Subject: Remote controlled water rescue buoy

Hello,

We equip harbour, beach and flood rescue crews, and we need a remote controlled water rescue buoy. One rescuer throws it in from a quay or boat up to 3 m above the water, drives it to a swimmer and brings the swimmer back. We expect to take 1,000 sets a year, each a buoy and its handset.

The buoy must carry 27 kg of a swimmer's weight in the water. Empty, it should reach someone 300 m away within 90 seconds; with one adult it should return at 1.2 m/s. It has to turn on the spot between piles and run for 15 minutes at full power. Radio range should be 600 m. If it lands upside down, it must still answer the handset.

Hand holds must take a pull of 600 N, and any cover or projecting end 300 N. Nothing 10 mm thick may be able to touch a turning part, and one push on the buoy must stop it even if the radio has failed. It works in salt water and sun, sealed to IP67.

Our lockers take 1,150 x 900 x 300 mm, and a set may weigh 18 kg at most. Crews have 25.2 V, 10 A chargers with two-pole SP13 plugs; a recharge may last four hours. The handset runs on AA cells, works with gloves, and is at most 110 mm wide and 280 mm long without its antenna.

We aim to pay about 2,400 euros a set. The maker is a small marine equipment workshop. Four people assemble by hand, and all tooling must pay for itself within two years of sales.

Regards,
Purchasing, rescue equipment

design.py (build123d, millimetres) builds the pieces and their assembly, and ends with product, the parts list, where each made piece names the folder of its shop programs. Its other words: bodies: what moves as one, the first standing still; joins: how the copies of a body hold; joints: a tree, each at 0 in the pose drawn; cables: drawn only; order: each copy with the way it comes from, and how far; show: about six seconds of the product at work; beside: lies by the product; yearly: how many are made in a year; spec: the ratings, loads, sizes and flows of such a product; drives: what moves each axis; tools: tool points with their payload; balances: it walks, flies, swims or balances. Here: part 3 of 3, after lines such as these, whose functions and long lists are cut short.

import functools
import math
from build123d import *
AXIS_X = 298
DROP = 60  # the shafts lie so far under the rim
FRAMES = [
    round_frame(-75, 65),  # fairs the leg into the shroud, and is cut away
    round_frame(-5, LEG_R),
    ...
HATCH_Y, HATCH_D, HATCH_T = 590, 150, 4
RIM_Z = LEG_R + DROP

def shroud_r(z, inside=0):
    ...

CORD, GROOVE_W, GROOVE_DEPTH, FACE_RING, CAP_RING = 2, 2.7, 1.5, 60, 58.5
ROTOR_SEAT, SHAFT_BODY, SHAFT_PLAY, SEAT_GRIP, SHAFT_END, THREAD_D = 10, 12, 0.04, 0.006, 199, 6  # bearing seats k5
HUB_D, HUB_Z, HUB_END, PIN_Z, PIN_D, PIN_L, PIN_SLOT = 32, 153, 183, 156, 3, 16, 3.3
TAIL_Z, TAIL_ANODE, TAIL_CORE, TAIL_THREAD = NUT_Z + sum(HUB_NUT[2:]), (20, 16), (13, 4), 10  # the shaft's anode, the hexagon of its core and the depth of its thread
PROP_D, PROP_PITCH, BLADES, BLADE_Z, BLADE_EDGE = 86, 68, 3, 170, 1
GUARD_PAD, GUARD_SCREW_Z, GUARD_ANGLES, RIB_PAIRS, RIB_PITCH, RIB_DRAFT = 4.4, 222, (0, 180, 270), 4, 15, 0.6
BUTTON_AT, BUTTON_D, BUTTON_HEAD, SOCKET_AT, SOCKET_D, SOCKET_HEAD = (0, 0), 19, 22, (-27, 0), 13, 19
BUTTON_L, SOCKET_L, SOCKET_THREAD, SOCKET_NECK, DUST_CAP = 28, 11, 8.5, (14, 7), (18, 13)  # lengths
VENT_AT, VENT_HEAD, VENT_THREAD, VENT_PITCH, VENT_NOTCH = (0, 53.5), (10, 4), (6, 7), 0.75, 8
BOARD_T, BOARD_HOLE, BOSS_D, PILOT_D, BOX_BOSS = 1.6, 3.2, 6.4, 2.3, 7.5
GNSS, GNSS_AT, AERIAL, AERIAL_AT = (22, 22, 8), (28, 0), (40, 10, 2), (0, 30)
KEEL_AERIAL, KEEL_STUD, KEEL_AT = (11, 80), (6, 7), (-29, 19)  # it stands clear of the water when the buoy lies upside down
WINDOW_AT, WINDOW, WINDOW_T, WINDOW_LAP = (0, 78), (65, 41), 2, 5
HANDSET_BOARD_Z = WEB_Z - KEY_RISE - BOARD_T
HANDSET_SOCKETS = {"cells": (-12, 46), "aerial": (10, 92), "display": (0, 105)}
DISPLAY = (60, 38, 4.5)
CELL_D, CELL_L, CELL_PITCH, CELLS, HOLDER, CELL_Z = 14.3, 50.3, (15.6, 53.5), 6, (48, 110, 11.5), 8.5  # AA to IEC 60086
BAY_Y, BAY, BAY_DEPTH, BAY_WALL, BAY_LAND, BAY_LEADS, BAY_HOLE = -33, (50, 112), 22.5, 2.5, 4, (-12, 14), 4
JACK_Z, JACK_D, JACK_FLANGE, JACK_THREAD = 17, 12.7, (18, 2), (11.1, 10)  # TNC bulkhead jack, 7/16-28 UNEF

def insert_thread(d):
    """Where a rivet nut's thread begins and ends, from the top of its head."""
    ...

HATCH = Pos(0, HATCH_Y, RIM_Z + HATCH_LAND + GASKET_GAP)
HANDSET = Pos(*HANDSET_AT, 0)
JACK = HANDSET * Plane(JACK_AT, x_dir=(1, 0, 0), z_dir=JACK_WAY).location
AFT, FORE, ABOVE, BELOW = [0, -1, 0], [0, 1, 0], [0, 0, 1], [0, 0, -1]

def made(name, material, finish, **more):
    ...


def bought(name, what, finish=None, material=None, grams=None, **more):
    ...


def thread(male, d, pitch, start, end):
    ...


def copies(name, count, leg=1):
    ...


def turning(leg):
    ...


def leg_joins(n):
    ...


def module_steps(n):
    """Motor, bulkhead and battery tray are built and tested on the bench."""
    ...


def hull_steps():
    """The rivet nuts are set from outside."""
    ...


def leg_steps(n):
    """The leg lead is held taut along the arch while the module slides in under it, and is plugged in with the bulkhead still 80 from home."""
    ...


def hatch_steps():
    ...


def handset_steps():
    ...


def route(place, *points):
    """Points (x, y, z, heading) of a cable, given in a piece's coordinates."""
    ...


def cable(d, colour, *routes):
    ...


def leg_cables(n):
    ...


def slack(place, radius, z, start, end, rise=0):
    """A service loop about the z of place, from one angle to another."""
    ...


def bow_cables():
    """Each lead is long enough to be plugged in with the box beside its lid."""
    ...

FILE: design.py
def handset_cables():
    """Their loops let the two halves lie side by side to be plugged together. The holder's leads are potted in the bay's floor."""
    at, under, ribbon = HANDSET_SOCKETS, HANDSET_BOARD_Z - 1, HANDSET_BOARD_Z + BOARD_T + 1
    (x, y), over = BAY_LEADS, BAY_DEPTH + BAY_WALL + 2.5
    wires = [cable(1.4, colour, route(HANDSET, (x + dx, y, BAY_DEPTH, ABOVE), (x + dx, y + 5, over, FORE), (x + 3 + dx, y + 12, over, (1, 1, 0))),
                   slack(HANDSET * Pos(0, 58), 22 + dx, CELL_Z, -40, 180), route(HANDSET, (at["cells"][0] + dx, at["cells"][1], under, ABOVE)))
             for dx, colour in ((-1, "red"), (1, "black"))]
    return wires + [cable(1.2, "black", route(JACK, (0, 0, -10, BELOW)), slack(HANDSET * Pos(0, 70), 20, 14, 150, 360), route(HANDSET, (*at["aerial"], under, ABOVE))),
                    cable(0.3, "orange", route(HANDSET, (0, WINDOW_AT[1] + DISPLAY[1] / 2, ribbon, FORE), (*at["display"], ribbon, FORE)))]


PROPELLERS = {1: "Left propeller-1", 2: "Right propeller-1"}
SIDES = {1: "port propeller", 2: "starboard propeller"}
STEEL, BLACK, ANODISED = "stainless steel", "black plastic", "#3a3c42 anodised aluminium"
RATED_TORQUE, PEAK_TORQUE = 1.7, 2.4
MOTOR = "frameless brushless motor kit 62 x 40, sensorless, 22.2 V 800 W, 4500 rpm"

product = {
    "name": "Remote-controlled water rescue buoy",
    "yearly": 1000,
    "pieces": {
        **made("Hull", "HDPE", "#ee2012 plastic"),
        **made("Port foam", "foam", "#e8dca8 foam"),
        **made("Starboard foam", "foam", "#e8dca8 foam"),
        **made("Leg gasket", "foam", "black rubber"),
        **made("Bulkhead", "aluminium 6061-T6", ANODISED),
        **made("Motor case", "aluminium 6061-T6", ANODISED),
        **made("Motor cap", "aluminium 6061-T6", ANODISED),
        **made("Motor stay", "aluminium 5052-H32", "#141418 anodised aluminium"),
        **made("Shaft", "stainless steel 316", STEEL),
        **made("Left propeller", "aluminium A356", "#c9ccd0 paint"),
        **made("Right propeller", "aluminium A356", "#c9ccd0 paint"),
        **made("Shroud", "PA6-GF30", "#3c3e48 plastic"),
        **made("Outlet guard", "PA6-GF30", "#3c3e48 plastic"),
        **made("Thermal pad", "silicone", "grey rubber"),
        **made("Battery tray", "aluminium 5052-H32", "aluminium"),
        **made("Pack stop", "aluminium 6061-T6", "aluminium"),
        **made("Battery pad", "silicone", "grey rubber"),
        **made("Hatch", "ASA", "white plastic"),
        **made("Hatch gasket", "foam", "red rubber"),
        **made("Box lid", "ASA", "white plastic"),
        **made("Box gasket", "foam", "black rubber"),
        **made("Control box", "ABS", "light grey plastic"),
        **made("Control board", "FR4", "green"),
        **made("Handset back", "ASA", "#4a6084 plastic"),
        **made("Handset front", "ASA", "#4a6084 plastic"),
        **made("Handset gasket", "foam", "black rubber"),
        **made("Battery door", "ASA", "#4a6084 plastic"),
        **made("Door gasket", "foam", "black rubber"),
        **made("Keypad", "silicone", "#a3b6e0 plastic"),
        **made("Window", "acrylic", "clear"),
        **made("Handset board", "FR4", "green"),
        **bought("Leg insert", "closed-end knurled rivet nut M5 with spacer head, A4", STEEL, "stainless steel 316", 6, set=True, threads=[thread(False, 5, 0.8, *insert_thread(5))]),
        **bought("Hatch insert", "closed-end knurled rivet nut M4 with spacer head, A4", STEEL, "stainless steel 316", 4, set=True, threads=[thread(False, 4, 0.7, *insert_thread(4))]),
        **bought("Vent", "membrane vent M6 x 0.75, IP68, 0.5 l/min at 7 kPa, with O-ring", "white plastic", "PA6", 1, threads=[thread(True, VENT_THREAD[0], VENT_PITCH, 0, -VENT_THREAD[1])]),
        **bought("Handset vent", "self-adhesive membrane vent 10 x 0.3, ePTFE on a polyester backing, IP67, 0.5 l/min at 7 kPa", "white plastic", "PET", 0.1),
        **bought("Anode", "zinc cup anode 25 x 10", "zinc steel", "zinc", 22),
        **bought("Shaft anode", "zinc propeller-nut anode 20 x 16, cast on an A4 core with thread M6", "zinc steel", "zinc", 26, threads=[thread(False, THREAD_D, 1, 0, TAIL_THREAD)]),
        **bought("Stator", MOTOR, "copper", "electrical steel M270-35A", 560),
        **bought("Rotor", MOTOR, "blackened steel", "steel", 280),
        **bought("Bearing outer ring", "BEARING 608", STEEL),  # stainless, as are all screws and pins
        **bought("Bearing inner ring", "BEARING 608", STEEL),
        **bought("Wave washer", "bearing preload wave washer for 608, stainless, 60 N at 1.6 high", STEEL, "stainless spring steel 301", 0.3, flexible=True),
        **bought("Bore circlip", "circlip DIN 472 22 x 1, stainless", STEEL, "stainless spring steel 301", 1, flexible=True),
        **bought("Shaft circlip", "circlip DIN 471 8 x 0.8, stainless", STEEL, "stainless spring steel 301", 0.3, flexible=True),
        **bought("Lip seal", "radial shaft seal 8 x 18 x 5, NBR, stainless spring", "black rubber", "rubber NBR", 2),
        **bought("Face O ring", f"ORING {FACE_RING}x{CORD}", material="rubber NBR"),
        **bought("Cap O ring", f"ORING {CAP_RING}x{CORD}", material="rubber NBR"),
        **bought("Sealing washer", "self-centring bonded seal M5, A4 and EPDM", STEEL, "stainless steel 316", 0.4),
        **bought("Drain sealing washer", "self-centring bonded seal M5, A4 and EPDM", STEEL, "stainless steel 316", 0.4),
        **bought("Motor sealing washer", "self-centring bonded seal M4, A4 and EPDM", STEEL, "stainless steel 316", 0.2),
        **bought("Hatch sealing washer", "self-centring bonded seal M4, A4 and EPDM", STEEL, "stainless steel 316", 0.2),
        **bought("Handset sealing washer", "self-centring bonded seal 3.1 x 6.4 x 1.3, A4 and EPDM", STEEL, "stainless steel 316", 0.2),
        **bought("Motor gland", "GLAND M16"),
        **bought("Box gland", "GLAND M12"),
        **bought("Gland nut", "gland lock nut M12 x 1.5, nylon", BLACK, "PA6", 1, threads=[thread(False, 12, 1.5, 0, 3)]),
        **bought("Dowel", "ISO2338 3x10", STEEL),
        **bought("Drive pin", f"ISO2338 {PIN_D}x{PIN_L}", STEEL),
        **bought("Bulkhead screw", "ISO4762 M5x30", STEEL),
        **bought("Drain screw", "ISO4762 M5x10", STEEL),
        **bought("Anode screw", "ISO4762 M5x8", STEEL),
        **bought("Motor screw", "ISO4762 M4x12", STEEL),
        **bought("Cap screw", "ISO4762 M3x30", STEEL),
        **bought("Controller screw", "ISO4762 M3x10", STEEL),
        **bought("Tray screw", "ISO4762 M4x8", STEEL),
        **bought("Unit screw", "ISO4762 M3x8", STEEL),
        **bought("Stop screw", "ISO4762 M3x16", STEEL),
        **bought("Box screw", "ISO4762 M3x8", STEEL),
        **bought("Box washer", "ISO7089 M3", STEEL),
        **bought("Collar screw", "ISO10642 M4x12", "#26262c stainless steel"),
        **bought("Guard screw", "ISO10642 M3x12", STEEL),
        **bought("Guard nut", "ISO10511 M3", STEEL),
        **bought("Hatch screw", "ISO7380 M4x20", STEEL),
        **bought("Board screw", "TAPPING 3x8", STEEL),
        **bought("Handset screw", "TAPPING 2.9x13", STEEL),
        **bought("Propeller washer", "ISO7089 M6", STEEL),
        **bought("Propeller nut", "ISO7040 M6", STEEL),
        **bought("Clinch nut", "CLINCH M3", STEEL),
        **bought("Lid insert", "INSERT M3x4"),
        **bought("Door insert", "INSERT M3x4"),
        **bought("Door screw", "ISO10642 M3x8", STEEL),
        **bought("Speed controller", "reversible brushless speed controller 6S 80 A, potted, with current limit, stall cut-off and telemetry", "#2a4fa0 paint", "aluminium", 85),
        **bought("Solid state relay", "high-side solid state relay 30 V 100 A, potted", BLACK, "PA6", 35),
        **bought("Fuse holder", "MIDI fuse holder with cover and fuse 32 V 50 A", BLACK, "PA6", 40),
        **bought("Battery pack", "Li-ion battery pack 6S3P 21700, 22.2 V 15 Ah 75 A, sealed, with protection board (BMS), thermistor and a 10 A charge port, protected at 15 A", "#2f6fd0 plastic", "PVC", 1450),
        **bought("Phase plug", "keyed plug with 6 mm bullets, 3 poles, 60 A continuous", "yellow plastic", "PA6", 15),
        **bought("Power plug", "keyed plug with 6 mm bullets, 2 poles, 60 A continuous", "yellow plastic", "PA6", 10),
        **bought("Leg connector", "6-pole IP67 connector pair, two poles for 15 A, in an adhesive clip", BLACK, "PA6", 16),
        **bought("Leak sensor", "leak sensor with gold-plated contacts, 5 to 30 V, 0.05 mA, open-collector output, potted, self-adhesive", BLACK, "PA6", 2),
        **bought("Strap", "hook-and-loop battery strap 16 x 300", "black fabric", "fabric", 5),
        **bought("Power button", "latching on-off push switch 19 mm, sunk plunger, stainless, IP67, 36 V 2 A, with panel seal", STEEL, "stainless steel 316", 22, threads=[thread(True, BUTTON_D, 1, 0, -16)]),
        **bought("Button nut", "panel nut M19 x 1", STEEL, "stainless steel 316", 3, threads=[thread(False, BUTTON_D, 1, 0, 3)]),
        **bought("Charging socket", "SP13 panel socket, 2 poles, IP68, 13 A, with panel seal", BLACK, "PA6", 7,
                 threads=[thread(True, SOCKET_D, 1, 0, -SOCKET_THREAD), thread(True, SOCKET_NECK[0], 1, 2, 2 + SOCKET_NECK[1])]),
        **bought("Socket nut", "panel nut M13 x 1", BLACK, "PA6", 1, threads=[thread(False, SOCKET_D, 1, 0, 3)]),
        **bought("Socket cap", "SP13 sealing cap with tether", "#2456d8 plastic", "PA6", 2, threads=[thread(False, SOCKET_NECK[0], 1, 0, SOCKET_NECK[1] + 1)]),
        **bought("GNSS receiver", "GNSS module with patch antenna and compass, 3.3 V 0.15 W", "#c9b79c plastic", "FR4", 12),
        **bought("Hull antenna", "adhesive antenna 433 MHz with U.FL lead", BLACK, "FR4", 2),
        **bought("Keel antenna", "stud-mount stub antenna 433 MHz with panel seal and U.FL lead", BLACK, "ABS", 12, threads=[thread(True, KEEL_STUD[0], 1, 0, -KEEL_STUD[1])]),
        **bought("Antenna nut", "ISO4035 M6", STEEL),
        **bought("Display", "LCD module 128 x 64, I2C, 3.3 V 0.1 W, with a 4-way flat cable", "#e6e4da plastic", "FR4", 18),
        **bought("Cell holder", "holder for 6 AA cells with spring contacts and leads", BLACK, "ABS", 24),
        **bought("Cell", "CELL AA"),
        **bought("Antenna jack", "TNC bulkhead jack, sealed, with U.FL lead", "chrome", "brass", 16,
                 threads=[thread(True, JACK_D, 0.907, 0, -10), thread(True, JACK_THREAD[0], 0.907, JACK_FLANGE[1], JACK_FLANGE[1] + JACK_THREAD[1])]),
        **bought("Jack nut", "panel nut 1/2-28", "chrome", "brass", 2, threads=[thread(False, JACK_D, 0.907, 0, 3)]),
        **bought("Whip antenna", "half-wave whip antenna 433 MHz, TNC", "#6f7f98 plastic", "ABS", 60, threads=[thread(False, JACK_THREAD[0], 0.907, 0, JACK_THREAD[1] + 2)]),
    },
    "bodies": {"hull": ["Hull-1"], **{name: turning(n) for n, name in SIDES.items()}},
    # The brass inserts are melted in, on a knurl that stands 0.3 proud; lip seals are 0.2 oversize, and clinch nuts are swaged in. All are drawn as fitted
    # Dowels and drive pins are a tap fit (m6 in H7), and are shut in by bulkhead and hub; the foam bonds to nothing, and is locked by the hull's shape
    "joins": [
        *leg_joins(1), *leg_joins(2),
        *[[copy, "Hull-1", "stake"] for copy in copies("Hatch insert", 6)],
        *[[copy, "Box lid-1", "press"] for copy in copies("Lid insert", 6)],
        *[[copy, "Handset back-1", "press"] for copy in copies("Door insert", 4)],
        *[[copy, "Cell holder-1", "snap"] for copy in copies("Cell", CELLS)],
        ["Box lid-1", "Hatch-1", "glue"], ["Keypad-1", "Handset front-1", "press"], ["GNSS receiver-1", "Box lid-1", "glue"], ["Hull antenna-1", "Box lid-1", "glue"],
        ["Window-1", "Handset front-1", "glue"], ["Display-1", "Handset board-1", "glue"], ["Cell holder-1", "Handset back-1", "glue"], ["Handset vent-1", "Handset back-1", "glue"],
    ],
    # A positive turn of either propeller drives the buoy ahead.
    "joints": [{"name": name, "type": "hinge", "on": "hull", "moves": name, "at": [(2 * n - 3) * AXIS_X, -BLADE_Z, RIM_Z - DROP], "axis": [0, 2 * n - 3, 0]} for n, name in SIDES.items()],
    "drives": [{"joint": name, "by": [f"Stator-{n}", f"Rotor-{n}"], "rated": RATED_TORQUE, "peak": PEAK_TORQUE, "speed": 4500 * 6, "brake": False} for n, name in SIDES.items()],
    # The payload is the swimmer's weight in the water, hung on the arch.
    "tools": [{"on": "Hull-1", "at": [0, FRAMES[-1][0][1], RIM_Z], "payload_kg": 27}],
    "balances": True,
    # Drive rail, one a leg: pack 22.2 V 75 A > plug 60 A > fuse 50 A > solid state relay 100 A > plug > controller 80 A, limited to 42 A, and 60 A for 5 s,
    #   on red and black 6 mm2; controller > plug 60 A > gland > stator on three 4 mm2. No brakes, encoders or fans.
    #   At 4500 rpm a propeller takes 1.65 N m (41 A) and pushes about 105 N while towing, and the rated torque when held fast; at 4 m/s it takes 37 A and pushes about 50 N.
    # Control rail: each pack's charge port, 22.2 V 0.3 A > blue pigtail > leg lead > diodes and fuse > power button 2 A (red and black leads) > regulator 3.3 V 0.5 A
    #   > processor, accelerometer, radio (black coax to each antenna) and GNSS receiver (grey lead).
    #   Upside down, the keel antenna is used and the steering swapped; the intakes then lie at the surface, and a burst astern rolls the buoy upright over its stern.
    #   The board eases the drives while the bow stands more than 25 degrees up or a propeller races in air, and gives 80 N at most astern.
    # Leg lead: pack and ground on 1.5 mm2, in the blue pigtail too; relay enable (yellow pigtail), which returns to the connector's ground pole (thin black);
    #   throttle pulse and the controller's telemetry (white); the pack's thermistor (blue).
    #   The leak sensor (green pigtail) is fed from the pack and ground poles, and pulls the thermistor's line to ground when wet. The board takes that for a leak, not for heat:
    #   it warns the handset and blocks charging, but does not ease the drives. The wet leg's pack heat is then unreadable, and the board goes by the other pack's.
    #   The board reads each pack's volts, current and heat, warns the handset, and eases both drives for a pack that is low or over 55 C.
    # Stop: the power button lies in the only supply of both relays' enable line, so one push on it opens them at once, whatever handset and processor do.
    #   The handset's centre key, a second without the link, three seconds of running dry, or a reset of the processor opens them too; they close again only when the centre key is held for 2 s.
    # Charge rail: socket 25.2 V 10 A > a switch and an ideal diode for each pack > leg lead > charge port, for 3 hours. Each branch bears the whole 10 A (3.3 A a cell):
    #   the lower pack takes it all until the two are level. The charger wakes the processor, which keeps the relays open and charges a pack only between 0 and 45 C, and neither pack while a leak sensor is wet.
    # Handset: six AA cells, 9 V 0.15 A > red and black leads > power latch > regulator 3.3 V > processor, display (flat cable) and radio (black coax to the whip's jack).
    "cables": [*leg_cables(1), *leg_cables(2), *bow_cables(), *handset_cables()],
    # Screws that end in a tapped hole, insert or clinch nut get thread locker, which also seals the wet threads; at hatch, box and battery door it is a plastic-safe grade. The propeller nuts are tightened to 1.5 N m, and held while the anodes are locked against them with 4 N m.
    # The leg leads are drawn in after the foam; plugs are soldered or crimped on once their wires are through the glands
    "order": [*hull_steps(), *module_steps(1), *leg_steps(1), *module_steps(2), *leg_steps(2), *hatch_steps(), *handset_steps()],
    "beside": ["Handset back-1"],
    "show": [
        {"move": {"port propeller": 1440, "starboard propeller": 1440}, "seconds": 2, "steady": True},
        {"move": {"port propeller": 2160, "starboard propeller": 720}, "seconds": 1.5},
        {"move": {"port propeller": 3240, "starboard propeller": 1800}, "seconds": 1.5, "steady": True},
        {"move": {"port propeller": 2880, "starboard propeller": 1440}, "seconds": 1},
    ],
    "spec": {"grams": 14400, "size": [775, 1020, 253], "volts": 22.2, "watts": 1600, "ip": 67,
             # A swimmer's pull on a grip, a hand on a shroud's end and on the hatch, and the motors' peak torque.
             "loads": [{"on": "Hull-1", "newtons": 600, "way": AFT, "at": [*FRAMES[8][1][:2], RIM_Z]},
                       {"on": "Shroud-2", "newtons": 300, "way": BELOW, "at": [AXIS_X, -GUARD_SCREW_Z, RIM_Z - DROP + shroud_r(GUARD_SCREW_Z)]},
                       {"on": "Hatch-1", "newtons": 300, "way": BELOW, "at": list((HATCH * Pos(*GNSS_AT, HATCH_T)).position)},
                       *[{"joint": name, "newton_metres": PEAK_TORQUE} for name in SIDES.values()]]},
}
